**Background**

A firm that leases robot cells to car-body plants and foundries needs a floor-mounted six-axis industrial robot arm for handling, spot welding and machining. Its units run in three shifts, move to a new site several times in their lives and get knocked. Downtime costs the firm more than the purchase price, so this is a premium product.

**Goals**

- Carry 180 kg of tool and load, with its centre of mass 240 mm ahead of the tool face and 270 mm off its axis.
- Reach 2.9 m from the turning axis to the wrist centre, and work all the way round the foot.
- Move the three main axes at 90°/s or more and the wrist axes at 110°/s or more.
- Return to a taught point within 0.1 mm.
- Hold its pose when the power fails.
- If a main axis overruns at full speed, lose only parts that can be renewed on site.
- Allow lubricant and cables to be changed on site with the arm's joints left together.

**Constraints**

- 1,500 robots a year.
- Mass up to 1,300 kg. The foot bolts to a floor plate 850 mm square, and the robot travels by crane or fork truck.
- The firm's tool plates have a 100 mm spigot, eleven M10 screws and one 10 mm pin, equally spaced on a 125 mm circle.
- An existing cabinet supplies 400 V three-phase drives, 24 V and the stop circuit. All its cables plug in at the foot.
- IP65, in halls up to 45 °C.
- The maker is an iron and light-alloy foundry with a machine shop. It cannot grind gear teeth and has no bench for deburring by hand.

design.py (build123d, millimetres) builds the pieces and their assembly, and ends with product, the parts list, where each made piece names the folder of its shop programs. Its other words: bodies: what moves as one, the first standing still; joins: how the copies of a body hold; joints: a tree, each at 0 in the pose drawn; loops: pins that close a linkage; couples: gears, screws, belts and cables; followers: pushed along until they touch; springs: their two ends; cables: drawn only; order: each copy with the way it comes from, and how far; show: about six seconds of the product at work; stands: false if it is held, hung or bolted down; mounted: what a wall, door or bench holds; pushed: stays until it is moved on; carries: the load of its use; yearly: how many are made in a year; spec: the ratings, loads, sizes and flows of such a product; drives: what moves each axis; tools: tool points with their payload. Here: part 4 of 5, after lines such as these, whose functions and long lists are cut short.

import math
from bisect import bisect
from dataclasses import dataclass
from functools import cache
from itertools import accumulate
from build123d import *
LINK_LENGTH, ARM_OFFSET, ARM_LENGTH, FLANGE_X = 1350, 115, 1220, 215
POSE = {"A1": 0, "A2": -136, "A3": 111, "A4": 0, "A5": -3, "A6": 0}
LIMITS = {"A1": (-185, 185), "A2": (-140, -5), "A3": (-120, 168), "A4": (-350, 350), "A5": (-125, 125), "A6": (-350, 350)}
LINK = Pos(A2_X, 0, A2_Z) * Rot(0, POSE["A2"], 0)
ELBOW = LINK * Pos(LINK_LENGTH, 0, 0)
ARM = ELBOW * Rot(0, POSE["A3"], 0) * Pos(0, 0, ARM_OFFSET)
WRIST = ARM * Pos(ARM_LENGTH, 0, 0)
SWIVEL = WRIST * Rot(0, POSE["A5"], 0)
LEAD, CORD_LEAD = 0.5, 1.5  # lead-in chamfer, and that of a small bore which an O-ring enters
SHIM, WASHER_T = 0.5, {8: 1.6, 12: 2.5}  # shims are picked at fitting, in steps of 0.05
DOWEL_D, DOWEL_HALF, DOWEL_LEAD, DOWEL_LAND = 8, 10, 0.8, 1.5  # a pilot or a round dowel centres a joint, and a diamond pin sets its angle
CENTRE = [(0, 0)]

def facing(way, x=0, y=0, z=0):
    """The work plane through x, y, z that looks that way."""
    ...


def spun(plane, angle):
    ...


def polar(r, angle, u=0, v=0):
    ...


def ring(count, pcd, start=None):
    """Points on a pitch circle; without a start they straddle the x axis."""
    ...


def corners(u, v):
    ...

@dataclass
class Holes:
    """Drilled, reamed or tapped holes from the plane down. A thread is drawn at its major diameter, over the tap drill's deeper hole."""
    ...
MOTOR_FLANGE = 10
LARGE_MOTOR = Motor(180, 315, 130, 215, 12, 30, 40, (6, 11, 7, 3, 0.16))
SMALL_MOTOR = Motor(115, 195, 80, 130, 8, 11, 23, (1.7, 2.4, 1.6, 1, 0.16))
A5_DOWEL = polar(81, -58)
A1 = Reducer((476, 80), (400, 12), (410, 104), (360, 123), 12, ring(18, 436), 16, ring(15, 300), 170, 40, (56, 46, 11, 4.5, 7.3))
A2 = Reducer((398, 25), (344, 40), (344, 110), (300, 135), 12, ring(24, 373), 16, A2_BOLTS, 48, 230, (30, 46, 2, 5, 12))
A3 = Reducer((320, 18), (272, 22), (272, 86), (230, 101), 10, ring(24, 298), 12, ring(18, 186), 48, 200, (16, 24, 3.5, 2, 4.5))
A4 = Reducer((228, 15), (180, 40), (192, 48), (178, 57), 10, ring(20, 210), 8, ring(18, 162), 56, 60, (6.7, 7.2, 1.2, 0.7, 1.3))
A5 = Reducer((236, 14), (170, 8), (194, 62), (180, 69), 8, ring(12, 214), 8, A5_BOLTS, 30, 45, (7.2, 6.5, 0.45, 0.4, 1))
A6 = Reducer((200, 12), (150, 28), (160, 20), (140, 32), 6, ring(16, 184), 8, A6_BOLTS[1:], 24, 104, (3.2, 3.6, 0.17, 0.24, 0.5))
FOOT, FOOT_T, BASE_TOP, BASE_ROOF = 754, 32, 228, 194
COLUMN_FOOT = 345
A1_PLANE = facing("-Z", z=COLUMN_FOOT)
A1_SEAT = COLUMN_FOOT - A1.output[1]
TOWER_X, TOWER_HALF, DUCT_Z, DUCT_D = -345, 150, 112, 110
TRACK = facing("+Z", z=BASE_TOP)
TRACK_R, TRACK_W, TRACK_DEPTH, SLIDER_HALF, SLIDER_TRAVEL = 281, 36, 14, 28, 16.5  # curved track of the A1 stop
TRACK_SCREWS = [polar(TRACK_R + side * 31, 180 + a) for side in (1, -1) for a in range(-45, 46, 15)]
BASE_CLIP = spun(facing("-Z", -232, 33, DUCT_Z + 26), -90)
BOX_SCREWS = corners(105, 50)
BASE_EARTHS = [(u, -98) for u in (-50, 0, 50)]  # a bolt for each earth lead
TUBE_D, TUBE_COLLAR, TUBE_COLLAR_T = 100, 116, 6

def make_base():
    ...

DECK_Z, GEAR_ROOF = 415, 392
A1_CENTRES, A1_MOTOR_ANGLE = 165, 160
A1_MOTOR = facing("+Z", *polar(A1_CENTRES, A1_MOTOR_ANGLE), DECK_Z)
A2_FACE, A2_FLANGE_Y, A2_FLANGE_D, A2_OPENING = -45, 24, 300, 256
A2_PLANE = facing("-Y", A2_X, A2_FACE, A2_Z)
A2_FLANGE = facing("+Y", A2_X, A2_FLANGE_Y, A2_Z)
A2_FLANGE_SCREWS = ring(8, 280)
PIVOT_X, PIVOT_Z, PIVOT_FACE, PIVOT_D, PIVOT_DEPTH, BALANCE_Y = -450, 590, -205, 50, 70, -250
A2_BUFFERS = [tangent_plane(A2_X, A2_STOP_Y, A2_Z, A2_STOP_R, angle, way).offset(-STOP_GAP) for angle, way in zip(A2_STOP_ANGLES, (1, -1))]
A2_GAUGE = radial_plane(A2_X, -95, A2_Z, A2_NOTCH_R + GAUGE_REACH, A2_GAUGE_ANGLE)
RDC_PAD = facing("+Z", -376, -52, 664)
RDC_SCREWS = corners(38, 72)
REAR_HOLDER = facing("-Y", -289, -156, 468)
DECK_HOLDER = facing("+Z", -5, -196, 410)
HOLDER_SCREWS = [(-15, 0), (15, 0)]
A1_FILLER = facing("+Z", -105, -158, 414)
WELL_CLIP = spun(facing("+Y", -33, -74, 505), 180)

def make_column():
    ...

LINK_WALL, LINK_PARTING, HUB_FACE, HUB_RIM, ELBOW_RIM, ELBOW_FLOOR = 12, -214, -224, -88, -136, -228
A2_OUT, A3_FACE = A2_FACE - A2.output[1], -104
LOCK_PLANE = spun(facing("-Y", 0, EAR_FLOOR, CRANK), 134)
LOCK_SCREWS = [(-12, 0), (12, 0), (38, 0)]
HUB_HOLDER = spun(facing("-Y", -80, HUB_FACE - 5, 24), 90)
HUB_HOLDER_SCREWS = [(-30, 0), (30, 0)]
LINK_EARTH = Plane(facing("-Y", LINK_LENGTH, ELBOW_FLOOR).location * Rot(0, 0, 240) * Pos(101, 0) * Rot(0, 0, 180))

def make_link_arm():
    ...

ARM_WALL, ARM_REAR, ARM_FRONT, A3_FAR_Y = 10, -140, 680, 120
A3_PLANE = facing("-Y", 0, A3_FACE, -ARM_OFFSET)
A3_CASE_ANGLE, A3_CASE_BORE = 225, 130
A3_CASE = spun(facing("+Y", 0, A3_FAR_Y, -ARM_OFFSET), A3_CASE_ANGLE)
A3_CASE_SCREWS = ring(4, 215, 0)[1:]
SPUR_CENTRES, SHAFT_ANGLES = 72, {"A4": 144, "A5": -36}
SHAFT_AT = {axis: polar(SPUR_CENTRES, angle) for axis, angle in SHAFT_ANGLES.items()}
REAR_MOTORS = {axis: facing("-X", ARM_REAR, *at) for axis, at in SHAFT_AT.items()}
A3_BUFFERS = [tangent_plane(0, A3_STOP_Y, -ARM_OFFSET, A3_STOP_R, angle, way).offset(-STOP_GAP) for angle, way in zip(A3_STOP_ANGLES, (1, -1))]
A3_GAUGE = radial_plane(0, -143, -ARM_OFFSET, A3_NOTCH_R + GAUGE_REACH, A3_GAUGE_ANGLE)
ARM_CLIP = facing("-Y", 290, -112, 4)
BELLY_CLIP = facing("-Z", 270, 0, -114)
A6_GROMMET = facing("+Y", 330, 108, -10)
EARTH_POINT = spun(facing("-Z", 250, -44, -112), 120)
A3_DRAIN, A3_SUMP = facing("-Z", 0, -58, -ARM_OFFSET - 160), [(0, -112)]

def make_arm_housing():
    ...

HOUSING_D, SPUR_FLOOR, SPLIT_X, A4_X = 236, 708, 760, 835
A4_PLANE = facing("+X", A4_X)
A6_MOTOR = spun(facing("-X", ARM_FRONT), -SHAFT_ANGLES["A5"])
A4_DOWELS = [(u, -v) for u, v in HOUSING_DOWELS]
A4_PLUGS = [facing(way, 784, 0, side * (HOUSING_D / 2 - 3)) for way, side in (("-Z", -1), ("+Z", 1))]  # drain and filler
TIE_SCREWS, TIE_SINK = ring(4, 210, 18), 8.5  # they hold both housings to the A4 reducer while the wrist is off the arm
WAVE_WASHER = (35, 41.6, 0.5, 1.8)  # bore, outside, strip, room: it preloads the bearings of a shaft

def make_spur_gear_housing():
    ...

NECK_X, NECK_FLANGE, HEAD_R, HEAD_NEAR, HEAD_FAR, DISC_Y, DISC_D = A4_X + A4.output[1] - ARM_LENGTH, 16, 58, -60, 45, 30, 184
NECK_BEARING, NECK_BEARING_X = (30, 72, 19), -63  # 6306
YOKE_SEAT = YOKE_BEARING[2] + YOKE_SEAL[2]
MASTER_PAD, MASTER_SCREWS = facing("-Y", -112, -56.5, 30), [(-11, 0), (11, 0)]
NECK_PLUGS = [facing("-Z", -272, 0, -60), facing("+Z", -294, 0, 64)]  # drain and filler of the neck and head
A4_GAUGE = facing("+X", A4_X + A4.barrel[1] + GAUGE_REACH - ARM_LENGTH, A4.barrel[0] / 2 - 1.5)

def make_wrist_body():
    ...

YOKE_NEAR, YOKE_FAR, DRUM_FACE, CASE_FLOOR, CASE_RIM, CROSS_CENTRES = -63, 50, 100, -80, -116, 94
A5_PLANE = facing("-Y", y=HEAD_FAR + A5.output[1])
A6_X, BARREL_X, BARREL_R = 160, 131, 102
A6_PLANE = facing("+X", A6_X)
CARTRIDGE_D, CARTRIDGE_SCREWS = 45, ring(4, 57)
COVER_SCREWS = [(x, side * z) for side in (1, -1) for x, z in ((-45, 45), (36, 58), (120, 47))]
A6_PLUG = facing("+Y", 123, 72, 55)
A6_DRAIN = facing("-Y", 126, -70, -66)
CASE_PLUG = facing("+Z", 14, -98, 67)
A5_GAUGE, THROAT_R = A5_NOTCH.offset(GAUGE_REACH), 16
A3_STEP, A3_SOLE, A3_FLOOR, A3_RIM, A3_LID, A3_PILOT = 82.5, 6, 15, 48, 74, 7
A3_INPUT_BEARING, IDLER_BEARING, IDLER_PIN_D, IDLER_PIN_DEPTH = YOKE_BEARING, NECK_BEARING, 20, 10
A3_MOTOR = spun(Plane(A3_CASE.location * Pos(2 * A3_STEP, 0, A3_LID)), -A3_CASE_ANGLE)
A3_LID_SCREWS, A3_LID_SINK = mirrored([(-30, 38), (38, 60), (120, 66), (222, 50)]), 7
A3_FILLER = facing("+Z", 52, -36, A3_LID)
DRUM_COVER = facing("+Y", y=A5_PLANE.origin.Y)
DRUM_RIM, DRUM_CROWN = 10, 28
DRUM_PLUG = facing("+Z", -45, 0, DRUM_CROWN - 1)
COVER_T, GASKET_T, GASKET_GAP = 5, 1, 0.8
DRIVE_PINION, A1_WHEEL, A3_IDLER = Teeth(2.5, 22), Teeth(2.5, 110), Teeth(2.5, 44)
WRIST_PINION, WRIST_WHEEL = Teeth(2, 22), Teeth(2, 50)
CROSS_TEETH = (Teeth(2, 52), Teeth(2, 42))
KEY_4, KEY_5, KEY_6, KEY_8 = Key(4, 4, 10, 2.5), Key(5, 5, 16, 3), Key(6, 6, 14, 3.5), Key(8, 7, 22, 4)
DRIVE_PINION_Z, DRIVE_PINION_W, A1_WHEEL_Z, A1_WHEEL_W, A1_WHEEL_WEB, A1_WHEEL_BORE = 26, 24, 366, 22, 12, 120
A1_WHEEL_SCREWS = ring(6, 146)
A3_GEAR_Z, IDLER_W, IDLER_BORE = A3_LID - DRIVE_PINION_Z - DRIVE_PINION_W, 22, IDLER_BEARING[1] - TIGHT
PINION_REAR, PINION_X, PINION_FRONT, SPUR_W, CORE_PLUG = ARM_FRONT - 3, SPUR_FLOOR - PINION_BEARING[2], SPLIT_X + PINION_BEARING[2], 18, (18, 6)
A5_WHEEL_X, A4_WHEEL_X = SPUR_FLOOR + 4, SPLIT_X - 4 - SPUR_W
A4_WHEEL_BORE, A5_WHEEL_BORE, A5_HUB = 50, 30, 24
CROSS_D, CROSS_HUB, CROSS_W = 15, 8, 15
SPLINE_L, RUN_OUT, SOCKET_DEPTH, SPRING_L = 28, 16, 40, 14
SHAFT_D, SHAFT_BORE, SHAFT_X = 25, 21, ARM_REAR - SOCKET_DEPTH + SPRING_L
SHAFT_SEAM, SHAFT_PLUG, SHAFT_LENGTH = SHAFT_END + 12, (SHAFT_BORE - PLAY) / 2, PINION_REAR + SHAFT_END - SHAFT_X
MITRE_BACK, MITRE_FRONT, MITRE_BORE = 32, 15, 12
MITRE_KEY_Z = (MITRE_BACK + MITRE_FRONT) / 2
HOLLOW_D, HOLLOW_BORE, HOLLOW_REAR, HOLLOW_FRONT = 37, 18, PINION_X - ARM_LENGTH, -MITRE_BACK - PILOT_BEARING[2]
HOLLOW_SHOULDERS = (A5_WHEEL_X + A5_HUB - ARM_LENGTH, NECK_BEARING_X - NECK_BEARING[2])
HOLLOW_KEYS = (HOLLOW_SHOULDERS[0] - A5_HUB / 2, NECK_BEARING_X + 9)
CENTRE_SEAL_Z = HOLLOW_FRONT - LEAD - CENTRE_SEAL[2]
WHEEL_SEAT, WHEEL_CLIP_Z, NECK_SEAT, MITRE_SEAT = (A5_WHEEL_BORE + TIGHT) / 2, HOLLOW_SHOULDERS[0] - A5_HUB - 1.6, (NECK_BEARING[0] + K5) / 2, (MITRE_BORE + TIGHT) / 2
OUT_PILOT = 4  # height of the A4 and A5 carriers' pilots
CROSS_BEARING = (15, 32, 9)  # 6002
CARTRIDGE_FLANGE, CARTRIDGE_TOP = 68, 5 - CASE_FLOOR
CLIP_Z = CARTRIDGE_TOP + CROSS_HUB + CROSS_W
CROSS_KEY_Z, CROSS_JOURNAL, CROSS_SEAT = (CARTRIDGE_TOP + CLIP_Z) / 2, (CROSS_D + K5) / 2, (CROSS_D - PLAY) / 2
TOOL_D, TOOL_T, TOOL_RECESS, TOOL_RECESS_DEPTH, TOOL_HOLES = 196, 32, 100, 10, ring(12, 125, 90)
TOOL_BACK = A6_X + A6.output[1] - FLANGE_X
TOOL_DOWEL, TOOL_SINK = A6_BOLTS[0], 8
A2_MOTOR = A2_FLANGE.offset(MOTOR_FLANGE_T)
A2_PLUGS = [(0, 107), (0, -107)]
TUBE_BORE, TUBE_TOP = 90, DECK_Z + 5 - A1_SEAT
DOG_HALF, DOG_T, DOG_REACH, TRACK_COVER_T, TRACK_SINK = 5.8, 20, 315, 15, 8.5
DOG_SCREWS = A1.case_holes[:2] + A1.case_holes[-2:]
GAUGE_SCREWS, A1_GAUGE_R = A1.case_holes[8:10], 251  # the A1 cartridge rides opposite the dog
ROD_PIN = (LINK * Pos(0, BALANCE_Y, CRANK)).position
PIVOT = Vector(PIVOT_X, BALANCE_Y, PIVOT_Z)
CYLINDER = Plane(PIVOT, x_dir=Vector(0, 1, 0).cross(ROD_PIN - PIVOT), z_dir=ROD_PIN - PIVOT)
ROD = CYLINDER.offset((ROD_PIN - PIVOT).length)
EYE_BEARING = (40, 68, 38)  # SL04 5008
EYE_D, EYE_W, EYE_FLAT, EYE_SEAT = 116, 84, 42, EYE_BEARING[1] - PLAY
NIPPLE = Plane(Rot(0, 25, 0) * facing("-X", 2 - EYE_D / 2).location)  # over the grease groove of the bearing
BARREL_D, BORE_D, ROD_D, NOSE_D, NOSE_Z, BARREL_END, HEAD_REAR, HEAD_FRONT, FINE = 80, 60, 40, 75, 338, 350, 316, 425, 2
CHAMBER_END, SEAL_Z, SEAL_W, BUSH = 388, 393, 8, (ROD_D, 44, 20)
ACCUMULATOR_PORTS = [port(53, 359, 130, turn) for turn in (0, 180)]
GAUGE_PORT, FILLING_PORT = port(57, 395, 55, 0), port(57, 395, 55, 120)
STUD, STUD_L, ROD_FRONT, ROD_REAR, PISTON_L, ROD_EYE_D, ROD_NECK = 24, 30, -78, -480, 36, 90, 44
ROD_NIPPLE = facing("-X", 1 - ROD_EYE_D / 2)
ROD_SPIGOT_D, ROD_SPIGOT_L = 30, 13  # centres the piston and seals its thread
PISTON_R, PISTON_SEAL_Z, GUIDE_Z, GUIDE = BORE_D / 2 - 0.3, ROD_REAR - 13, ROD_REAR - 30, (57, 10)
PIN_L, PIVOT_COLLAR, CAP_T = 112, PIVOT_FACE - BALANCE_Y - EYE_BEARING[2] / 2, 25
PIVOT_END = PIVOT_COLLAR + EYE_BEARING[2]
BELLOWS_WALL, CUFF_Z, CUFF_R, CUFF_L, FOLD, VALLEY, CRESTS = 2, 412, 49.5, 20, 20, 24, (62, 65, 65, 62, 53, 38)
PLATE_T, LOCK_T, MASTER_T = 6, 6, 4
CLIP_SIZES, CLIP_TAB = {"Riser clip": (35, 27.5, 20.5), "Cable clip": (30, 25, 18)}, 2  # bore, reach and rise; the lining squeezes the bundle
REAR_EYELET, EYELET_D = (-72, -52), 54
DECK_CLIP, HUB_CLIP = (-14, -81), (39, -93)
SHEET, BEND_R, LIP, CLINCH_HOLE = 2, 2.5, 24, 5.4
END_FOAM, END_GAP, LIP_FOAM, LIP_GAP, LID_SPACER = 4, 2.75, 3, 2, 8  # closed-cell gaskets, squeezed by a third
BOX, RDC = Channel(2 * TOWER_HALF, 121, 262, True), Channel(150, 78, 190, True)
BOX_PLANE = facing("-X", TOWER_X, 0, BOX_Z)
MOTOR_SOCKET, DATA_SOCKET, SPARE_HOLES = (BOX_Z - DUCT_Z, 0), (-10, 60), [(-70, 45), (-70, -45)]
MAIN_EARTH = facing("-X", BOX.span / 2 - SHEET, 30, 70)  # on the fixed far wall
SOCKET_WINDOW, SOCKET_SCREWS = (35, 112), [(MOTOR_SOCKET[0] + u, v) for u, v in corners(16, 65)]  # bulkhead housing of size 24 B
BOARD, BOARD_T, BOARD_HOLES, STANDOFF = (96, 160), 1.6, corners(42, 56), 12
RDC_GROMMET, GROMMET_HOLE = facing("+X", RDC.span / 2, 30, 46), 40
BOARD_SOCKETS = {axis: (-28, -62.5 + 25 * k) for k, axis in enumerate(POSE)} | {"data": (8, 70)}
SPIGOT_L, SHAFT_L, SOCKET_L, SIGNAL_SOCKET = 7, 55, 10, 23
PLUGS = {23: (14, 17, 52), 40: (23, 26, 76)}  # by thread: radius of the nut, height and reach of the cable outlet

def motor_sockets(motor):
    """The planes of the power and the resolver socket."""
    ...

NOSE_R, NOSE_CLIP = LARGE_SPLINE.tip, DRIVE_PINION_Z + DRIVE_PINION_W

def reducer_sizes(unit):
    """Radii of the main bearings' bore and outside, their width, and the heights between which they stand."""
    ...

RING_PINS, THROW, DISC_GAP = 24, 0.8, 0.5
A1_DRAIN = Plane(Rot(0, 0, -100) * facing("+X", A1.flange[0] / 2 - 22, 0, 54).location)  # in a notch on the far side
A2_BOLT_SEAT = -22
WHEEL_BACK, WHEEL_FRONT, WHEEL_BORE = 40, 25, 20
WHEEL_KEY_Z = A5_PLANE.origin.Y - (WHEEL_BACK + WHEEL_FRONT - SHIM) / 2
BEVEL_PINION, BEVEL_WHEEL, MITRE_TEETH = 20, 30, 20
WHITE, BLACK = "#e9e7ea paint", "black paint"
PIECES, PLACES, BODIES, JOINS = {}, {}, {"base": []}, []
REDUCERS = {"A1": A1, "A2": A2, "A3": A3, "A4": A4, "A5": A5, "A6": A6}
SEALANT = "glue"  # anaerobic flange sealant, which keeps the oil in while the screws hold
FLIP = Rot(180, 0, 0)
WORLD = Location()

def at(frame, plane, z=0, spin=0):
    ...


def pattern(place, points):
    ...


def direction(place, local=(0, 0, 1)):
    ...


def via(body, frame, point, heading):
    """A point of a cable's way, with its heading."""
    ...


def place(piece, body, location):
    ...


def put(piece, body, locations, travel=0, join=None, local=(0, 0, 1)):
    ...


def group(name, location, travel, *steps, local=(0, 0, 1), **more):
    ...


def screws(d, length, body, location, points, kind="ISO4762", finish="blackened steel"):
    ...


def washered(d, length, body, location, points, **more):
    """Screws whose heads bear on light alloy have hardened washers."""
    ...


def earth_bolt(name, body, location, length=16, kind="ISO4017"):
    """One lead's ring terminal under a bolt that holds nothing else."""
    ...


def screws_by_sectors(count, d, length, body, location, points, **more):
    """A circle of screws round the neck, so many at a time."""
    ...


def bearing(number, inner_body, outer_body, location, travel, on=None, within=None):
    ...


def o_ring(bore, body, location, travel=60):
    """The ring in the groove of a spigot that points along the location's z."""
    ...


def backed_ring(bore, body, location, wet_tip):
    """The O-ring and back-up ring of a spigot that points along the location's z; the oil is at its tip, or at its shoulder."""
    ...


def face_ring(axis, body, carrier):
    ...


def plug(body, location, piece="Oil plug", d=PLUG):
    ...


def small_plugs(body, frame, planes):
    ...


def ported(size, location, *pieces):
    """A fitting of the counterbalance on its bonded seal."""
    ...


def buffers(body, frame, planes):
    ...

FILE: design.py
def reducer(axis, location, case_body, carrier_body, input_body, carrier_at=None, input_at=None):
    """The output seal's open side faces the oil. Without an input body, the input shaft is fitted later."""
    _, _, width, rear, front = reducer_sizes(REDUCERS[axis])
    parts = [("case", case_body, location), ("carrier", carrier_body, carrier_at or location), ("input", input_body, input_at or location),
             *[("disc", carrier_body, (carrier_at or location) * Pos(throw, 0, z)) for throw, z in ((THROW, rear + width), (-THROW, (rear + front) / 2 + DISC_GAP))],
             *[("main bearing", case_body, location * Pos(0, 0, z)) for z in (rear, front - width)], ("seal", case_body, location * Pos(0, 0, REDUCERS[axis].barrel[1]) * FLIP)]
    return {"put": [place(f"{axis} reducer {part}", body, where) for part, body, where in parts if body]}


MOTORS, OUTLETS = {}, {}


def servo(axis, body, face, turn, plug_turns, spin=0, extras=lambda rotor: [], screw=25):
    """A motor with its O-ring, screwed to a face and plugged. Turn sets the side of its sockets, spin its rotor's teeth."""
    size, motor = ("Large", LARGE_MOTOR) if axis < "A4" else ("Small", SMALL_MOTOR)
    case, rotor = face * FLIP * Rot(0, 0, turn), face * FLIP * Rot(0, 0, spin)
    sockets = [(d, case * spun(plane, angle).location) for d, plane, angle in zip((motor.socket, SIGNAL_SOCKET), motor_sockets(motor), plug_turns)]
    unit = [place(f"{size} motor {part}", body, case) for part in ("housing", "stator", "brake", "resolver")] + [place(f"{size} motor socket M{d}", body, socket) for d, socket in sockets]
    unit.append(place(f"{size} motor rotor", f"{axis} rotor", rotor))
    MOTORS[axis] = [unit[1], unit[-1]]
    OUTLETS[axis] = [via(body, socket, (PLUGS[d][2], 0, PLUGS[d][1]), (-1, 0, 0)) for d, socket in sockets]
    return [*group(f"{axis} motor", face, 340 if axis == "A1" else 160, {"put": unit}, o_ring(motor.spigot, body, case), *extras(rotor)),
            screws(motor.screw, screw, body, face * Pos(0, 0, MOTOR_FLANGE), ring(4, motor.pcd)), *[put(f"Motor plug M{d}", body, socket, 14) for d, socket in sockets]]


def drive_pinion(body, shaft, on="Large motor rotor"):
    return put("Drive pinion", body, shaft * Pos(0, 0, DRIVE_PINION_Z), 50, ("press", on)), put("Circlip 32", body, shaft * Pos(0, 0, NOSE_CLIP + 0.05), 20)


def diamond_pin(body, face, point, seat, travel=20):
    """Its lands stand square to the line from the middle of the face."""
    return put("Diamond pin", body, face * Pos(*point) * Rot(0, 0, math.degrees(math.atan2(point[1], point[0]))), travel, ("press", seat))


def meshing(wheel, pinion, angle, turned_by=0):
    """The spin at which a pinion, standing at an angle from its wheel, has a gap for the wheel's tooth."""
    return angle + 180 + (180 + (angle - turned_by) * wheel.count) / pinion.count


def cartridge(number, housing, shaft, gear, gear_body):
    """A cross shaft with its mitre gear and bearings in their cartridge, then the spur gear on it."""
    body = f"cross shaft {number}"
    return [*group(f"cartridge {number}", housing, 130,
                   put("Bearing cartridge", "swivel", housing),
                   o_ring(CARTRIDGE_D, "swivel", housing * Pos(0, 0, -CASE_FLOOR) * FLIP),
                   bearing("6002", body, "swivel", housing * Pos(0, 0, MITRE_BACK), -20),
                   bearing("6002", body, "swivel", housing * Pos(0, 0, CARTRIDGE_TOP - CROSS_BEARING[2]), 20),
                   put("Cross shaft", body, shaft, 90, ("press", "Bearing 6002 inner ring")),
                   put("Shim 12", body, shaft * Pos(0, 0, MITRE_BACK - SHIM), -30),
                   put("Key 4", body, shaft * KEY_4.place(MITRE_BORE, MITRE_KEY_Z), 30),
                   put("Mitre gear", body, shaft, -30, ("press", "Cross shaft"))),
            screws(5, 12, "swivel", housing * Pos(0, 0, CARTRIDGE_TOP), CARTRIDGE_SCREWS),
            *[put("Key 5", body, shaft * KEY_5.place(CROSS_D, CROSS_KEY_Z, side), 8) for side in (1, -1)],
            put(gear, gear_body, shaft * Pos(0, 0, CARTRIDGE_TOP), 50),
            put("Circlip 15", body, shaft * Pos(0, 0, CLIP_Z + 0.05), 20)]


def clip(name, body, location, screw, way=1, piece="Cable clip"):
    _, reach, rise = CLIP_SIZES[piece]
    CLIPS[name] = [via(body, location, (-reach, 0, rise), (0, way, 0))]
    return put(piece, body, location, 15), screws(6, screw, body, location * Pos(0, 0, CLIP_TAB), CENTRE)


CLIPS, LUGS = {}, {}
UP, SIDE, FORE = WORLD, facing("-Y").location, at(ARM, facing("+X"))
A1_AT, A2_AT, A3_AT, A4_AT, A5_AT, A6_AT = at(WORLD, A1_PLANE), at(WORLD, A2_PLANE), at(ARM, A3_PLANE), at(ARM, A4_PLANE), at(SWIVEL, A5_PLANE), at(SWIVEL, A6_PLANE)
A2_CARRIER, A3_CARRIER, A5_CARRIER = at(LINK, facing("-Y", y=A2_FACE)), at(ELBOW, facing("-Y", y=A3_FACE)), at(WRIST, A5_PLANE)
NECK, NECK_BACK, SPLIT = at(WRIST, facing("+X")), at(WRIST, facing("-X")), at(ARM, facing("-X", SPLIT_X))
CROSS_SPIN = meshing(*CROSS_TEETH, 0, POSE["A5"]) - 180
CROSS_SHAFTS = [at(WRIST, facing("-Y")), at(SWIVEL, facing("-Y", CROSS_CENTRES), spin=CROSS_SPIN)]
A6_INPUT = A6_AT * Rot(0, 0, -CROSS_SPIN)
PINION_SPINS = {axis: meshing(WRIST_WHEEL, WRIST_PINION, angle) for axis, angle in SHAFT_ANGLES.items()}
SHAFT_LINES = {axis: at(ARM, facing("+X", 0, *SHAFT_AT[axis]), spin=spin) for axis, spin in PINION_SPINS.items()}
GEAR_CASE = at(ARM, A3_CASE)
IDLER_AT = GEAR_CASE * Pos(A3_STEP, 0, A3_GEAR_Z) * Rot(0, 0, meshing(DRIVE_PINION, A3_IDLER, 0))
TOOL = at(SWIVEL, facing("+X", FLANGE_X))
DOG_AT = Pos(0, 0, COLUMN_FOOT - A1.flange[1] - DOG_T)
BARREL, PLUNGER, PIVOT_AT = CYLINDER.location, ROD.location, at(WORLD, facing("-Y", PIVOT_X, PIVOT_FACE, PIVOT_Z), spin=90)
GAUGE = at(BARREL, GAUGE_PORT, spin=180)
PANEL, RDC_AT = BOX_PLANE.location * BOX.lid_place, RDC_PAD.location
DUCT = at(WORLD, facing("-X", TOWER_X, 0, DUCT_Z), SHEET)
BOARD_AT = RDC_AT * Pos(0, 0, STANDOFF)
EARTH_AT, NUT_T = at(BOX_PLANE.location, MAIN_EARTH, spin=180), 6.8
DECK_CLIP_AT = at(WORLD, DECK_HOLDER) * Pos(*DECK_CLIP) * FLIP * Rot(0, 0, -90)


def lid(name, body, box, channel, fittings=list):
    """A lid with its fittings and self-adhesive gaskets, screwed down on spacers."""
    kind, rim, sides = name.split()[-1].title(), box * Pos(0, 0, channel.height), (Rot(0, 0, 0), Rot(0, 0, 180))
    return [*group(name.lower(), box, channel.height + 20,
                   put(name, body, box * channel.lid_place),
                   *fittings(),
                   put(f"{kind} lip gasket", body, [rim * side * Pos(0, 0, LIP_GAP - LIP_FOAM) for side in sides], -channel.height - 10, ("glue", name)),
                   *[put(f"{kind} end gasket", body, at(box * side, facing("-Y", 0, channel.width / 2 + END_GAP, channel.height / 2)), -channel.height - 10, ("glue", name), (0, 1, 0)) for side in sides],
                   put("Lid spacer", body, pattern(rim, channel.lid_screws), -10)),
            screws(4, 10, body, rim * Pos(0, 0, LIP_GAP + SHEET), channel.lid_screws, "ISO7380")]


def clinch_nuts(sheet, body, location, points):
    return put("Clinch nut", body, pattern(location, points), 10, ("press", sheet))


ORDER = [
    # base and A1
    put("Base", "base", WORLD),
    *clip("base", "base", BASE_CLIP.location, 12, piece="Riser clip"),
    put("Stop slider", "stop slider", TRACK.location, 40),
    put("Track cover", "base", TRACK.location, 60),
    screws(8, 20, "base", at(WORLD, TRACK, TRACK_COVER_T - TRACK_SINK), TRACK_SCREWS),
    put("Cable tube", "base", Pos(0, 0, A1_SEAT), 40),
    o_ring(TUBE_D, "base", Pos(0, 0, A1_SEAT), TUBE_TOP + 10),
    *group("carousel", UP, 260,
           reducer("A1", A1_AT, "column", "base", "A1 input"),
           o_ring(A1.spigot[0], "column", A1_AT * FLIP),
           *plug("column", at(A1_AT, A1_DRAIN)),
           put("A1 centre gear", "A1 input", Pos(0, 0, A1_WHEEL_Z), 40),
           screws(8, 25, "A1 input", Pos(0, 0, A1_WHEEL_Z + A1_WHEEL_WEB), A1_WHEEL_SCREWS),
           put("Column", "column", WORLD, 100),
           put("Stop dog", "column", DOG_AT, -60),
           put("Cartridge holder", "column", DOG_AT, -60),
           screws(12, 100, "column", A1_AT * Pos(0, 0, A1.flange[1]), [hole for hole in A1.case_holes if hole not in DOG_SCREWS + GAUGE_SCREWS], finish=WHITE),
           screws(12, 120, "column", A1_AT * Pos(0, 0, A1.flange[1] + DOG_T), DOG_SCREWS + GAUGE_SCREWS, finish=WHITE)),
    screws(16, 55, "base", at(WORLD, facing("-Z", z=BASE_ROOF)), A1.out_holes),
    put("Tube seal", "column", Pos(0, 0, DECK_Z) * FLIP, -360, ("press", "Column")),
    put("Edge bush", "base", Pos(0, 0, A1_SEAT + TUBE_TOP), 40, ("press", "Cable tube")),
    *clip("well", "column", WELL_CLIP.location, 12, piece="Riser clip"),
    put("Mastering cartridge", "column", DOG_AT * Pos(-A1_GAUGE_R, 0, DOG_T), 30),
    *plug("column", A1_FILLER.location),
    *servo("A1", "column", A1_MOTOR.location, 0, (0, 180), spin=-meshing(A1_WHEEL, DRIVE_PINION, A1_MOTOR_ANGLE), extras=lambda rotor: drive_pinion("A1 rotor", rotor)),
    put("Pivot pin", "column", PIVOT_AT, 100, ("press", "Column")),
    put("Mastering cartridge", "column", A2_GAUGE.location, 50),
    *buffers("column", WORLD, A2_BUFFERS),
    # A2 and the link arm
    *group("A2 reducer", A2_AT, 160, reducer("A2", A2_AT, "column", "link arm", "A2 rotor", A2_CARRIER), o_ring(A2.spigot[0], "column", A2_AT * FLIP), face_ring("A2", "link arm", A2_CARRIER)),
    screws(12, 45, "column", A2_AT * Pos(0, 0, A2.flange[1]), A2.case_holes, finish=WHITE),
    put("Link arm", "link arm", LINK, 160, local=(0, -1, 0)),
    screws(16, 180, "link arm", A2_CARRIER * Pos(0, 0, A2_BOLT_SEAT) * FLIP, A2.out_holes),
    *group("motor flange", A2_FLANGE.location, 120, put("Motor flange", "column", A2_FLANGE.location), o_ring(A2_OPENING, "column", A2_FLANGE.location * FLIP)),
    *washered(8, 30, "column", A2_MOTOR.location, A2_FLANGE_SCREWS, finish=WHITE),
    *[fitted for location in pattern(A2_MOTOR.location, A2_PLUGS) for fitted in plug("column", location)],
    *servo("A2", "column", A2_MOTOR.location, 180, (-90, 0)),
    # A3 and the arm
    *group("arm", SIDE, -160,
           put("Arm housing", "arm", ARM),
           *group("A3 reducer", A3_AT, 360, reducer("A3", A3_AT, "arm", "link arm", None, A3_CARRIER), o_ring(A3.spigot[0], "arm", A3_AT * FLIP)),
           screws(10, 35, "arm", A3_AT * Pos(0, 0, A3.flange[1]), A3.case_holes, finish=WHITE),
           *buffers("arm", ARM, A3_BUFFERS),
           *plug("arm", at(ARM, A3_DRAIN)),
           put("Mastering cartridge", "arm", at(ARM, A3_GAUGE), 50),
           put("Arm grommet", "arm", at(ARM, A6_GROMMET), 30, ("press", "Arm housing"))),
    screws(12, 40, "link arm", at(ELBOW, facing("-Y", y=ELBOW_FLOOR)), A3.out_holes, finish=WHITE),
    *group("A3 gear case", GEAR_CASE, 320,  # built under the bench press
           put("A3 gear case", "arm", GEAR_CASE, 0, (SEALANT, "Arm housing")),
           bearing("61909", "A3 input", "arm", GEAR_CASE * Pos(0, 0, A3_FLOOR - A3_INPUT_BEARING[2]), 60, within="A3 gear case"),
           put("Idler pin", "arm", GEAR_CASE * Pos(A3_STEP), 60, ("press", "A3 gear case")),
           *group("idler", IDLER_AT, 60, put("A3 idler", "A3 idler", IDLER_AT), bearing("6306", "arm", "A3 idler", IDLER_AT, -30, on="Idler pin", within="A3 idler")),
           put("A3 reducer input", "A3 input", A3_AT * Rot(0, 0, -A3_CASE_ANGLE), 80, ("press", "Bearing 61909 inner ring")),
           *drive_pinion("A3 input", GEAR_CASE * Pos(0, 0, A3_GEAR_Z - DRIVE_PINION_Z), "A3 reducer input")),
    *washered(12, 35, "arm", GEAR_CASE * Pos(0, 0, A3_FLOOR), A3_CASE_SCREWS, finish=WHITE),
    put("A3 gear lid", "arm", GEAR_CASE, 30, (SEALANT, "A3 gear case")),
    screws(6, 30, "arm", GEAR_CASE * Pos(0, 0, A3_LID - A3_LID_SINK), A3_LID_SCREWS),
    *plug("arm", GEAR_CASE * A3_FILLER.location),
    *servo("A3", "arm", at(ARM, A3_MOTOR), 0, (0, 0), -A3_CASE_ANGLE, lambda rotor: drive_pinion("A3 rotor", rotor)),
    # the wrist, built on a bench
    *group("wrist", FORE, 320,
           put("Wrist body", "wrist", WRIST),
           *group("neck shafts", NECK_BACK, 360,
                  put("Hollow shaft", "hollow shaft", NECK),
                  put("Centre seal", "hollow shaft", NECK * Pos(0, 0, CENTRE_SEAL_Z), 20, ("press", "Hollow shaft")),
                  bearing("6306", "hollow shaft", "wrist", NECK * Pos(0, 0, HOLLOW_SHOULDERS[1]), 60, on="Hollow shaft"),
                  put("Shim 30", "hollow shaft", NECK * Pos(0, 0, NECK_BEARING_X), 40),
                  put("Key 6", "hollow shaft", NECK * KEY_6.place(A5_WHEEL_BORE, HOLLOW_KEYS[1]), 40),
                  put("A5 bevel pinion", "hollow shaft", NECK_BACK, -40, ("press", "Hollow shaft")),
                  *group("centre shaft", NECK, 580,
                         put("Centre shaft", "A6 rotor", NECK),
                         bearing("61902", "A6 rotor", "hollow shaft", NECK * Pos(0, 0, HOLLOW_FRONT), 40, on="Centre shaft", within="A5 bevel pinion"),
                         put("Shim 12", "A6 rotor", NECK * Pos(0, 0, -MITRE_BACK), 30),
                         put("Key 4", "A6 rotor", NECK * KEY_4.place(MITRE_BORE, -MITRE_KEY_Z), 20),
                         put("Mitre gear", "A6 rotor", NECK_BACK, -30, ("press", "Centre shaft")))),
           put("Neck spacer", "wrist", NECK, -520),
           put("Shim 56", "wrist", NECK * Pos(0, 0, NECK_X + OUT_PILOT), -280),
           *group("A4 reducer", A4_AT, -280,
                  reducer("A4", A4_AT, "arm", "wrist", "A4 input"),
                  o_ring(A4.spigot[0], "arm", A4_AT * FLIP),
                  *group("A4 housing", FORE, -120,
                         put("A4 housing", "arm", ARM),
                         put("Dowel", "arm", SPLIT * Pos(*A4_DOWELS[0], -DOWEL_HALF), 20, ("press", "A4 housing")),
                         diamond_pin("arm", SPLIT, A4_DOWELS[1], "A4 housing"),
                         *[fitted for plane in A4_PLUGS for fitted in plug("arm", at(ARM, plane))]),
                  put("A4 wheel", "A4 input", FORE * Pos(0, 0, A4_WHEEL_X), -130, ("press", "A4 reducer input")),  # the input stands on a tube through the carrier's bore
                  face_ring("A4", "wrist", A4_AT),
                  put("Neck seal", "wrist", NECK * Pos(0, 0, NECK_X + OUT_PILOT - LEAD) * FLIP, -20, ("press", "A4 reducer carrier"))),
           *screws_by_sectors(6, 8, 30, "wrist", NECK * Pos(0, 0, NECK_X + NECK_FLANGE), A4.out_holes),
           put("Key 8", "hollow shaft", NECK * KEY_8.place(A5_WHEEL_BORE, HOLLOW_KEYS[0]), 120),
           put("A5 wheel", "A5 wheel", FORE * Pos(0, 0, A5_WHEEL_X), -100),  # pressed on over its key
           put("Circlip 30", "hollow shaft", NECK * Pos(0, 0, WHEEL_CLIP_Z + 0.05), -30),

           *[fitted for axis, line in SHAFT_LINES.items() for fitted in group(
               f"{axis} pinion", FORE, -130,
               put(f"{axis} pinion", f"{axis} rotor", line),
               put("Sealing cap", f"{axis} rotor", line * Pos(0, 0, PINION_FRONT - CORE_PLUG[1]), 20, ("press", f"{axis} pinion")),
               bearing("61805", f"{axis} rotor", "arm", line * Pos(0, 0, SPLIT_X), 20, on=f"{axis} pinion"),
               bearing("61905", f"{axis} rotor", "arm", line * Pos(0, 0, PINION_X), -40, on=f"{axis} pinion"))],
           bearing("61905", "hollow shaft", "arm", FORE * Pos(0, 0, PINION_X), -80, on="Hollow shaft"),
           *group("spur gear housing", FORE, -130,
                  put("Spur gear housing", "arm", ARM, 0, (SEALANT, "A4 housing")),
                  put("Wave washer", "arm", pattern(FORE * Pos(0, 0, PINION_X - WAVE_WASHER[3]), [*SHAFT_AT.values(), (0, 0)]), 80)),
           screws(8, 160, "arm", at(ARM, facing("-X", ARM_FRONT + TIE_SINK)), [(u, -v) for u, v in TIE_SCREWS]),
           put("Pinion seal", "arm", [line * Pos(0, 0, ARM_FRONT + LEAD) for line in SHAFT_LINES.values()], -20, ("press", "Spur gear housing")),
           *servo("A6", "arm", at(ARM, A6_MOTOR), 90, (180, 180), -SHAFT_ANGLES["A5"]),
           put("Mastering plate", "wrist", at(WRIST, MASTER_PAD), 20),
           screws(4, 10, "wrist", at(WRIST, MASTER_PAD, MASTER_T), MASTER_SCREWS, "ISO7380"),
           put("Mastering cartridge", "wrist", at(WRIST, A4_GAUGE), 30),
           *small_plugs("wrist", WRIST, NECK_PLUGS),
           bearing("61909", "swivel", "wrist", at(WRIST, facing("-Y", y=HEAD_NEAR + YOKE_SEAT)), 30, within="Wrist body"),
           put("Yoke seal", "wrist", at(WRIST, facing("+Y", y=HEAD_NEAR)), -20, ("press", "Wrist body")),
           put("Swivel housing", "swivel", SWIVEL, 240, local=(1, 0, 0)),
           diamond_pin("wrist", at(WRIST, facing("+Y", y=HEAD_FAR)), A5_DOWEL, "Wrist body", 80),
           *group("A5 reducer", A5_AT, -120,
                  reducer("A5", A5_AT, "swivel", "wrist", "A5 input", A5_CARRIER, A5_CARRIER),
                  o_ring(A5.spigot[0], "swivel", A5_AT * FLIP),
                  face_ring("A5", "wrist", A5_CARRIER),
                  put("Shim 20", "A5 input", at(WRIST, facing("-Y", y=WHEEL_BACK)), 30),
                  put("Key 6", "A5 input", A5_CARRIER * KEY_6.place(WHEEL_BORE, WHEEL_KEY_Z), 20),
                  put("A5 bevel wheel", "A5 input", at(WRIST, facing("+Y")), -30, ("press", "A5 reducer input"))),
           *screws_by_sectors(6, 8, 30, "wrist", at(WRIST, facing("-Y", y=DISC_Y)), A5.out_holes),
           put("Drum cover", "swivel", at(SWIVEL, DRUM_COVER), 40),
           *washered(8, 45, "swivel", at(SWIVEL, DRUM_COVER, DRUM_RIM), A5.case_holes, finish=WHITE),
           *plug("swivel", at(SWIVEL, DRUM_COVER) * DRUM_PLUG.location),
           *plug("swivel", at(SWIVEL, A6_PLUG)),
           *cartridge(1, at(SWIVEL, facing("-Y")), CROSS_SHAFTS[0], "A6 driving gear", "A6 driving gear"),
           *cartridge(2, at(SWIVEL, facing("-Y", CROSS_CENTRES)), CROSS_SHAFTS[1], "A6 driven gear", "cross shaft 2"),
           put("Mastering cartridge", "swivel", at(SWIVEL, A5_GAUGE), 30),
           *small_plugs("swivel", SWIVEL, (A6_DRAIN, CASE_PLUG)),
           put("Side gasket", "swivel", at(SWIVEL, facing("-Y", y=CASE_RIM)), 20),
           put("Side cover", "swivel", at(SWIVEL, facing("-Y", y=CASE_RIM), GASKET_GAP), 20),
           screws(5, 16, "swivel", at(SWIVEL, facing("-Y", y=CASE_RIM), GASKET_GAP + COVER_T), COVER_SCREWS, "ISO7380"),
           *group("A6 reducer", A6_AT, 80,
                  reducer("A6", A6_AT, "swivel", "flange", "A6 input", input_at=A6_INPUT),
                  o_ring(A6.spigot[0], "swivel", A6_AT * FLIP),
                  put("Shim 12", "A6 input", A6_INPUT * Pos(0, 0, CROSS_CENTRES - A6_X + MITRE_BACK - SHIM), -30),
                  put("Key 4", "A6 input", A6_INPUT * KEY_4.place(MITRE_BORE, CROSS_CENTRES - A6_X + MITRE_KEY_Z), 20),
                  put("Mitre gear", "A6 input", A6_INPUT * Pos(0, 0, CROSS_CENTRES - A6_X), -30, ("press", "A6 reducer input")),
                  *small_plugs("flange", A6_AT, [Plane.XY.offset(A6.output[1])])),
           screws(6, 25, "swivel", A6_AT * Pos(0, 0, A6.flange[1]), A6.case_holes, finish=WHITE),
           *group("tool flange", TOOL, 40, put("Tool flange", "flange", TOOL), diamond_pin("flange", TOOL * Pos(0, 0, TOOL_BACK) * FLIP, TOOL_DOWEL, "Tool flange")),
           screws(8, 20, "flange", TOOL * Pos(0, 0, -TOOL_RECESS_DEPTH - TOOL_SINK), A6.out_holes)),
    *screws_by_sectors(4, 10, 200, "arm", A4_AT * Pos(0, 0, A4.flange[1]), A4.case_holes, finish=WHITE),
    *[fitted for axis, line in SHAFT_LINES.items() for fitted in (
        *group(f"{axis} connecting shaft", line, -SHAFT_LENGTH - 20,
               put("Shaft tube", f"{axis} rotor", line * Pos(0, 0, SHAFT_X)),
               *[put("Shaft end", f"{axis} rotor", line * end, -30, ("weld", "Shaft tube")) for end in (Pos(0, 0, SHAFT_X), Pos(0, 0, SHAFT_X + SHAFT_LENGTH) * FLIP)]),
        *servo(axis, "arm", at(ARM, REAR_MOTORS[axis]), -90, (0, 0), PINION_SPINS[axis], lambda rotor: [put("Shaft spring", f"{axis} rotor", rotor * Pos(0, 0, -SOCKET_DEPTH), 60)], screw=20))],
    # counterbalance
    *group("counterbalance", SIDE, 120,
           put("Rear eye", "cylinder", BARREL),
           put("Cylinder tube", "cylinder", BARREL, 30, ("weld", "Rear eye")),
           *backed_ring(NOSE_D, "cylinder", BARREL * Pos(0, 0, NOSE_Z - 1), wet_tip=True),
           bearing("SL04 5008", "column", "cylinder", PIVOT_AT * Pos(0, 0, PIVOT_COLLAR), 80, within="Rear eye"),
           put("Grease nipple", "cylinder", at(BARREL, NIPPLE), 20),
           *group("piston", BARREL, 260,
                  put("Piston", "piston rod", PLUNGER),
                  put("Piston seal", "piston rod", PLUNGER * Pos(0, 0, PISTON_SEAL_Z), 30, ("press", "Piston")),  # stretched into its groove
                  put("Guide ring", "piston rod", PLUNGER * Pos(0, 0, GUIDE_Z), -30),
                  *group("rod", PLUNGER, 50, put("Piston rod", "piston rod", PLUNGER), *backed_ring(ROD_SPIGOT_D, "piston rod", PLUNGER * Pos(0, 0, ROD_REAR) * FLIP, wet_tip=False))),
           *group("head", BARREL, 300,
                  put("Cylinder head", "cylinder", BARREL),
                  put("Rod seal", "cylinder", BARREL * Pos(0, 0, SEAL_Z + SEAL_W) * FLIP, -50),
                  put(f"Shim {BORE_D}", "cylinder", BARREL * Pos(0, 0, BARREL_END), -50),
                  put("Rod bush", "cylinder", BARREL * Pos(0, 0, HEAD_FRONT - BUSH[2]), 30, ("press", "Cylinder head"))),
           put("Bellows", "cylinder", BARREL * Pos(0, 0, CUFF_Z), 200, ("press", "Cylinder head")),
           put("Band clamp", "cylinder", BARREL * Pos(0, 0, CUFF_Z + 2), 200, ("clamp", "Bellows")),
           put("Rod eye", "piston rod", PLUNGER, 40),
           bearing("SL04 5008", "link arm", "piston rod", at(PLUNGER, facing("-Y", y=EYE_BEARING[2] / 2)), 60, within="Rod eye"),
           put("Rod eye nipple", "piston rod", at(PLUNGER, ROD_NIPPLE), 20),
           *[fitted for plane in ACCUMULATOR_PORTS for fitted in ported("M18", at(BARREL, plane), "Accumulator")],
           *ported("G14", GAUGE, "Gauge case", "Gauge dial", "Gauge pointer"),
           *ported("G14", at(BARREL, FILLING_PORT), "Filling valve"),
           turn={"at": list(PIVOT), "axis": [0, 1, 0], "angle": 11}),
    put("Pivot cap", "column", PIVOT_AT * Pos(0, 0, PIVOT_END), 40),
    screws(8, 40, "column", PIVOT_AT * Pos(0, 0, PIVOT_END + CAP_T), LOCK_SCREWS[:2], "ISO4017", "zinc steel"),
    put("Rod pin", "link arm", at(LINK, LOCK_PLANE), PIN_L + 30),
    put("Lock plate", "link arm", at(LINK, LOCK_PLANE), 40),
    screws(8, 20, "link arm", at(LINK, LOCK_PLANE, LOCK_T), LOCK_SCREWS, "ISO4017"),
    # cable holders
    put("Rear holder", "column", REAR_HOLDER.location, 30),
    screws(6, 14, "column", at(WORLD, REAR_HOLDER, PLATE_T), HOLDER_SCREWS, "ISO7380", "zinc steel"),
    put("Holder grommet", "column", at(WORLD, REAR_HOLDER, PLATE_T) * Pos(*REAR_EYELET), 20),
    *group("deck holder", UP, 30, put("Deck holder", "column", DECK_HOLDER.location), *clip("deck", "column", DECK_CLIP_AT, 8)),
    screws(6, 14, "column", at(WORLD, DECK_HOLDER, PLATE_T), HOLDER_SCREWS, "ISO7380"),
    *group("hub holder", LINK, 200, put("Hub holder", "link arm", at(LINK, HUB_HOLDER)), *clip("hub", "link arm", at(LINK, HUB_HOLDER, PLATE_T) * Pos(*HUB_CLIP) * Rot(0, 0, -40), 8, -1), local=(-1, 0, 0)),
    screws(6, 14, "link arm", at(LINK, HUB_HOLDER, PLATE_T), HUB_HOLDER_SCREWS, "ISO7380"),
    *clip("arm", "arm", at(ARM, ARM_CLIP, spin=35), 12, -1),
    *clip("belly", "arm", at(ARM, BELLY_CLIP, spin=180), 12),
    *earth_bolt("arm", "arm", at(ARM, EARTH_POINT)),
    *earth_bolt("link arm", "link arm", at(LINK, LINK_EARTH), kind="ISO4762"),
    # boxes and board
    *group("converter box", UP, 40,
           put("Converter box", "column", RDC_AT),
           clinch_nuts("Converter box", "column", RDC_AT * Pos(0, 0, RDC.height - SHEET) * FLIP, RDC.lid_screws),
           put("Standoff", "column", pattern(RDC_AT, BOARD_HOLES), -20, ("press", "Converter box")),
           put("Box grommet", "column", RDC_AT * RDC_GROMMET.location, 20, ("press", "Converter box"))),
    screws(6, 10, "column", RDC_AT * Pos(0, 0, SHEET), RDC_SCREWS),
    put("Resolver board", "column", BOARD_AT, 100),
    screws(3, 8, "column", BOARD_AT * Pos(0, 0, BOARD_T), BOARD_HOLES),
    *lid("Converter lid", "column", RDC_AT, RDC),
    *group("connector box", BOX_PLANE.location, 60,
           put("Connector box", "base", BOX_PLANE.location),
           clinch_nuts("Connector box", "base", at(WORLD, BOX_PLANE, BOX.height - SHEET) * FLIP, BOX.lid_screws),
           put("Duct grommet", "base", DUCT, 20, ("press", "Connector box"))),
    screws(6, 12, "base", DUCT, BOX_SCREWS),
    *[fitted for name, spot, turn in zip(("link earth", "earth", "base earth"), pattern(DUCT, BASE_EARTHS), (90, 90, 0)) for fitted in earth_bolt(name, "base", spot * Rot(0, 0, turn))],
    *earth_bolt("main", "base", EARTH_AT, 30),
    *[put(piece, "base", EARTH_AT * FLIP * Pos(0, 0, z), 30) for piece, z in zip(("Earth washer", "Earth nut") * 2, accumulate((SHEET, WASHER_T[8], NUT_T, WASHER_T[8])))],
    *lid("Connector panel", "base", BOX_PLANE.location, BOX, lambda: [
        clinch_nuts("Connector panel", "base", PANEL * Pos(0, 0, SHEET), SOCKET_SCREWS),
        put("Motor connector", "base", PANEL * Pos(*MOTOR_SOCKET) * FLIP, 30),
        screws(4, 10, "base", PANEL * Pos(*MOTOR_SOCKET, -4) * FLIP, corners(16, 65), "ISO7380"),
        put("Data connector", "base", PANEL * Pos(*DATA_SOCKET) * FLIP, 30),
        put("Connector nut", "base", PANEL * Pos(*DATA_SOCKET, SHEET), 20),
        put("Blind grommet", "base", [location * FLIP for location in pattern(PANEL, SPARE_HOLES)], 20)]),
]
JOINS += [["Gauge dial-1", "Gauge case-1", "press"], ["Gauge pointer-1", "Gauge dial-1", "press"]]
JOINS += [[f"Bearing {race}", shaft, "press"] for race, shaft in (("6002 inner ring-1", "Cross shaft-1"), ("6002 inner ring-3", "Cross shaft-2"))]

# ---------------------------------------------------------------- motion


def hinge(name, on, moves, location, **more):
    return {"name": name, "type": "hinge", "on": on, "moves": moves, "at": list(location.position), "axis": list(direction(location)), **more}


def main_axis(name, on, moves, location):
    return hinge(name, on, moves, location, range=[limit - POSE[name] for limit in LIMITS[name]])


def geared(follows, drive, ratio, first, second, **more):
    return {"follows": follows, "drive": drive, "ratio": ratio, "between": [first, second], **more}


def reduced(follows, axis, sign, driver):
    return geared(follows, axis, sign * REDUCERS[axis].ratio, f"{axis} reducer input-1", f"{axis} reducer {driver}-1", unit=True)


PISTON_Z = (ROD_PIN - PIVOT).length + ROD_REAR
JOINTS = [
    main_axis("A1", "base", "column", A1_AT * FLIP),
    main_axis("A2", "column", "link arm", A2_AT * FLIP),
    main_axis("A3", "link arm", "arm", A3_AT * FLIP),
    main_axis("A4", "arm", "wrist", A4_AT),
    main_axis("A5", "wrist", "swivel", A5_AT * FLIP),
    main_axis("A6", "swivel", "flange", A6_AT),
    hinge("stop slider", "base", "stop slider", at(WORLD, TRACK, -TRACK_DEPTH / 2), range=[-SLIDER_TRAVEL, SLIDER_TRAVEL]),
    hinge("cylinder", "column", "cylinder", at(BARREL, facing("+Y"))),
    {"name": "piston rod", "type": "slide", "on": "cylinder", "moves": "piston rod", "at": list((BARREL * Pos(0, 0, PISTON_Z)).position), "axis": list(CYLINDER.z_dir), "range": [EYE_FLAT + PISTON_L - PISTON_Z, CHAMBER_END - PISTON_Z]},
    *[hinge(name, on, name, location) for name, on, location in (
        ("A1 input", "column", A1_AT * FLIP), ("A1 rotor", "column", A1_MOTOR.location), ("A2 rotor", "column", A2_MOTOR.location),
        ("A3 input", "arm", GEAR_CASE), ("A3 idler", "arm", IDLER_AT), ("A3 rotor", "arm", at(ARM, A3_MOTOR)),
        ("A4 input", "arm", A4_AT), ("A4 rotor", "arm", SHAFT_LINES["A4"]),
        ("A5 input", "wrist", A5_CARRIER * FLIP), ("hollow shaft", "wrist", NECK_BACK), ("A5 wheel", "arm", FORE * Pos(0, 0, A5_WHEEL_X + SPUR_W / 2) * FLIP), ("A5 rotor", "arm", SHAFT_LINES["A5"] * FLIP),
        ("A6 input", "swivel", A6_AT), ("cross shaft 2", "swivel", CROSS_SHAFTS[1]), ("A6 driving gear", "swivel", CROSS_SHAFTS[0] * Pos(0, 0, CROSS_KEY_Z)),
        ("cross shaft 1", "wrist", CROSS_SHAFTS[0]), ("A6 rotor", "wrist", at(ARM, A6_MOTOR)))],
]
CROSS_KEY = CROSS_SHAFTS[0] * Pos(CROSS_D / 2, 0, CROSS_KEY_Z)
LOOPS = [{"between": pair, "at": list(pin.position), "axis": list(direction(pin)), **more} for *pair, pin, more in (
    ("piston rod", "link arm", at(PLUNGER, facing("+Y")), {}),
    ("A5 wheel", "hollow shaft", NECK * Pos(A5_WHEEL_BORE / 2, 0, HOLLOW_KEYS[0]), {}),
    ("A6 driving gear", "cross shaft 1", CROSS_KEY, {"type": "slot", "along": list(direction(CROSS_KEY, (1, 0, 0)))}))]
SPUR_RATIO = WRIST_WHEEL.count / WRIST_PINION.count
COUPLES = [
    reduced("A1 input", "A1", 1, "case"),
    geared("A1 rotor", "A1 input", -A1_WHEEL.count / DRIVE_PINION.count, "Drive pinion-1", "A1 centre gear-1"),
    reduced("A2 rotor", "A2", -1, "carrier"),
    reduced("A3 input", "A3", 1, "case"),
    geared("A3 idler", "A3 input", -DRIVE_PINION.count / A3_IDLER.count, "A3 idler-1", "Drive pinion-2"),
    geared("A3 rotor", "A3 idler", -A3_IDLER.count / DRIVE_PINION.count, "Drive pinion-3", "A3 idler-1"),
    reduced("A4 input", "A4", -1, "carrier"),
    geared("A4 rotor", "A4 input", -SPUR_RATIO, "A4 pinion-1", "A4 wheel-1"),
    reduced("A5 input", "A5", 1, "case"),
    geared("hollow shaft", "A5 input", -BEVEL_WHEEL / BEVEL_PINION, "A5 bevel pinion-1", "A5 bevel wheel-1"),
    geared("A5 rotor", "A5 wheel", -SPUR_RATIO, "A5 pinion-1", "A5 wheel-1"),
    reduced("A6 input", "A6", -1, "carrier"),
    geared("cross shaft 2", "A6 input", -1, "Mitre gear-3", "Mitre gear-4"),
    geared("A6 driving gear", "cross shaft 2", -CROSS_TEETH[1].count / CROSS_TEETH[0].count, "A6 driving gear-1", "A6 driven gear-1"),
    geared("A6 rotor", "cross shaft 1", -1, "Mitre gear-1", "Mitre gear-2"),
]
# Motor torque times ratio, less the gearing's losses. The counterbalance leaves A2 at most 5 kN m of the weight and payload.
RATINGS = {"A1": (4400, 11000, 105), "A2": (5800, 14500, 107), "A3": (4900, 12000, 114), "A4": (1200, 3000, 179), "A5": (1200, 3000, 129), "A6": (700, 1750, 219)}  # N m rated and peak, degrees a second
COUPLED = {"A5": "A4", "A6": "A5"}  # the A6 motor turns with A4 as well
PAYLOAD, LOAD_CENTRE = 180, TOOL * Pos(270, 0, 240)

# ---------------------------------------------------------------- harness

FRAMES = {"base": WORLD, "column": WORLD, "link arm": LINK, "arm": ARM}
CABLE_D = {f"{axis} power": 13 if axis < "A4" else 10 for axis in POSE} | {f"{axis} resolver": 7 for axis in POSE} | {"data": 9, "earth": 6, "link earth": 6, "base earth": 6}
WAYPOINTS = {name: [] for name in CABLE_D}


def way(body, *rows):
    """Rows of x, y, z and a heading, in the link's own coordinates."""
    return [via(body, FRAMES[body], row[:3], row[3:]) for row in rows]


def lay(places, *ways):
    """Leads cables on side by side, each at its own place across the bundle."""
    across = Vector(0.1, 1, 0.1)
    for body, point, heading in (point for points in ways for point in points):
        across = (across - heading * across.dot(heading)).normalized() if point is ways[0][0][1] else across - (before + heading) * (across.dot(heading) / (1 + before.dot(heading)))
        before = heading
        for name, (u, v) in places.items():
            WAYPOINTS[name].append([body, list(point + across * u + heading.cross(across) * v), list(heading)])


def single(name, *ways):
    lay({name: (0, 0)}, *ways)


def board_plug(name, heading):
    return [via("column", BOARD_AT, (*BOARD_SOCKETS[name], BOARD_T + 9), (0, 0, heading))]


# from the rear panel up through A1
RISER = {f"{axis} power": polar(17, 60 * k) for k, axis in enumerate(POSE)} | {"data": (0, 0), "earth": polar(26, 30), "link earth": polar(26, 90)}
for name in list(RISER)[:len(POSE)]:
    single(name, [via("base", PANEL, (MOTOR_SOCKET[0], 17 * (int(name[1]) - 3.5), 14), (0, 0, 1))])
single("data", [via("base", PANEL, (*DATA_SOCKET, 10), (0, 0, 1))])
for name, side in (("earth", 0), ("link earth", -50)):
    single(name, LUGS[name][0], way("base", (TOWER_X - 55, side / 2, 145, -0.3, 0, -1)))
single("base earth", LUGS["main"][0], LUGS["base earth"][1])
lay(RISER, way("base", (TOWER_X - 5, 0, DUCT_Z, 1, 0, 0)))
# Between the clips in the base and in the column the cables lie loose for 650, so that A1 twists them by 285 degrees a metre either way.
CLAMPED = {"A1 power": polar(11, -17), "A2 power": polar(9, 60), "A3 power": polar(11, 137), "A4 power": polar(12.5, 194), "A5 power": polar(12, 240), "A6 power": polar(12.5, 286),
           "data": polar(1.5, 240), "earth": polar(14.5, 22), "link earth": polar(14.5, 98)}
lay(CLAMPED, CLIPS["base"], way("base", (-90, 0, 70, 1, 0, 0), (0, 0, 160, 0, 0, 1)), way("column", (0, -6, 420, 0, -0.1, 1)), CLIPS["well"])
single("A1 power", OUTLETS["A1"][:1])
single("A2 power", way("column", (0, 20, 590, 0, 1, 0), (-20, 150, 514, 0, 1, -0.2), (-15, 225, 510, 0.2, 1, 0), (150, 288, 490, 1, 0, 0)), OUTLETS["A2"][:1])
single("data", way("column", (-20, -45, 620, -0.2, 0, 1), (-150, -52, 710, -1, 0, 0)), [via("column", at(RDC_AT, RDC_GROMMET), (0, 0, 0), (0, 0, -1))], board_plug("data", -1))
for axis in POSE:
    single(f"{axis} resolver", board_plug(axis, 1))
lay({f"{axis} resolver": polar(10.5, 120 - 60 * k) for k, axis in enumerate(POSE)}, [via("column", at(RDC_AT, RDC_GROMMET), (0, 0, -6), (0, 0, 1)), via("column", at(RDC_AT, RDC_GROMMET), (0, 0, 4), (0, 0, 1))])
single("A1 resolver", way("column", (-130, -50, 740, 1, 0.2, 0.1), (-52, 40, 750, 0.1, 1, 0)), OUTLETS["A1"][1:])
single("A2 resolver", way("column", (-100, -45, 724, 1, 0, 0), (50, 140, 730, 0.6, 1, 0), (170, 190, 690, 1, 0.2, -0.3)), OUTLETS["A2"][1:])

# Round the column, through the link arm and over the elbow. The hub clip lies close to A2: 500 of cable hang between it and the deck clip, which is 455 away at most.
BUNDLE = {"A3 power": polar(8.5, -12), "A4 power": polar(7.5, 84), "A5 power": polar(4, 185), "A6 power": polar(10, 253), "A3 resolver": polar(11.5, 41), "A4 resolver": polar(11, 151),
          "A5 resolver": polar(11.5, 211), "A6 resolver": polar(11.5, 295), "earth": polar(12, 180), "link earth": polar(12, 121)}
lay({name: spot for name, spot in BUNDLE.items() if "resolver" not in name}, way("column", (-80, -68, 585, -1, -0.2, 0), (-260, -80, 565, -1, 0, 0)))
lay({name: spot for name, spot in BUNDLE.items() if "resolver" in name}, way("column", (-262, -42, 668, 0, 0, -1)))
lay(BUNDLE, way("column", (-345, -50, 490, 0, 0, -1)), [via("column", REAR_HOLDER.location, (*REAR_EYELET, 0), (0, 0, 1))],
    way("column", (-325, -268, 395, 1, -1, -0.3), (-180, -338, 388, 1, -0.1, 0)), CLIPS["deck"], way("column", (150, -280, 366, 1, 0.1, 0), (272, -262, 440, 1, 0, 1.5)),
    CLIPS["hub"], way("link arm", (150, -290, 10, 1, 0, -0.1), (800, -300, 0, 1, 0, 0), (1240, -268, 0, 1, 0, 0.2)),
    way("arm", (-30, -280, -110, 0.1, -0.3, 1), (45, -335, -30, 1, -0.2, 0.4), (170, -290, 15, 1, 1.2, 0.4), (222, -180, 42, 0.4, 1, -0.2)), CLIPS["arm"], way("arm", (300, -100, -105, 0.15, 0.7, -0.7)), CLIPS["belly"])
for axis, rows in (("A3", [(190, 170, -95, -1, 0.8, 0.5)]), ("A6", [(290, 110, -160, -0.1, 1, -0.1), (285, 195, -100, 0.2, 0, 1), (330, 120, -10, 0, -1, 0), (330, 90, -10, 0, -1, 0), (385, 44, 30, 1, 0, 0.8)]),
                   *[(axis, [(265, 65, z + 60, -0.8, 0, -1), (170, y, z, -1, -0.1, -0.4), (-20, y, -298, -1, 0, 0), (-192, SHAFT_AT[axis][0], SHAFT_AT[axis][1] - 130, -0.1, 0, 1)]) for axis, y, z in (("A4", 28, -250), ("A5", 50, -262))]):
    lay({f"{axis} power": (6, 0), f"{axis} resolver": (-5, 0)}, way("arm", *rows))
    for kind, outlet in zip(("power", "resolver"), OUTLETS[axis]):
        single(f"{axis} {kind}", [outlet])
del WAYPOINTS["earth"][-2:]
single("earth", way("arm", (245, -122, -62, -0.3, 0.3, -1), (226, -98, -105, 0, 0.8, -0.7)), LUGS["arm"][1])
del WAYPOINTS["link earth"][[body for body, _, _ in WAYPOINTS["link earth"]].index("link arm") + 3:]
single("link earth", way("link arm", (1240, -268, -22, 1, 0, 0), (1302, -250, -26, 1, 0.3, -0.2)), LUGS["link arm"][1])


def bores(grommet):
    """A hole for each cable that passes a sealing grommet."""
    plane = Plane(PLACES[grommet][0])
    nearest = {name: min((plane.to_local_coords(Vector(point)) for _, point, _ in points), key=abs) for name, points in WAYPOINTS.items()}
    return [Holes(name, Plane.XY.offset(3), [(spot.X, spot.Y)], CABLE_D[name], 25) for name, spot in nearest.items() if spot.length < 30]


# The cabinet holds the six drives, the brake outputs, the contactors and the two-channel stop circuit, which cuts the drives and drops the brakes.
# 400 V three-phase, cabinet drives, motor connector: A1 to A3 23 A (62 A peak) on 4 x 6 mm2, A4 to A6 8.5 A (23 A peak) on 4 x 2.5 mm2, one power cable each.
# 24 V brakes, cabinet brake outputs, motor connector: 1.2 A on A1 to A3 and 0.7 A on A4 to A6, on a pair in each power cable.
# 24 V logic, cabinet, data connector: 0.4 A in the data cable to the resolver board, which makes its own 5 V and 3.3 V.
# Each resolver and winding sensor has a resolver cable to its own input on that board.
# The base has an earth lead from the connector box's earth bolt, and link arm and arm each have one from a bolt on the base; the column has the earth cores of the A1 and A2 motors.
CABLES = [{"d": d, "finish": "#c9c93a plastic" if "earth" in name else "black rubber", "through": WAYPOINTS[name]} for name, d in CABLE_D.items()]

SHOW = [
    ({"A1": -55, "A2": -70, "A3": 85, "A4": 0, "A5": 75, "A6": 0}, 1.2),
    ({"A1": -55, "A2": -48, "A3": 88, "A4": 0, "A5": 50, "A6": -55}, 0.7),
    ({"A1": 0, "A2": -95, "A3": 85, "A4": 90, "A5": 45, "A6": 60}, 1.1),
    ({"A1": 60, "A2": -50, "A3": 80, "A4": 180, "A5": -60, "A6": 200}, 1.4),
    (POSE, 1.6),
]


def copies(piece, shape):
    return [location * shape for location in PLACES[piece]]


if __name__ == "__main__":
    assembly = Compound(children=[
        *copies("Base", make_base()),  # Base
        *copies("Column", make_column()),  # Column
        *copies("Link arm", make_link_arm()),  # Link arm
        *copies("Arm housing", make_arm_housing()),  # Arm housing
        *copies("Wrist body", make_wrist_body()),  # Wrist body
        *copies("Spur gear housing", make_spur_gear_housing()),  # Spur gear housing
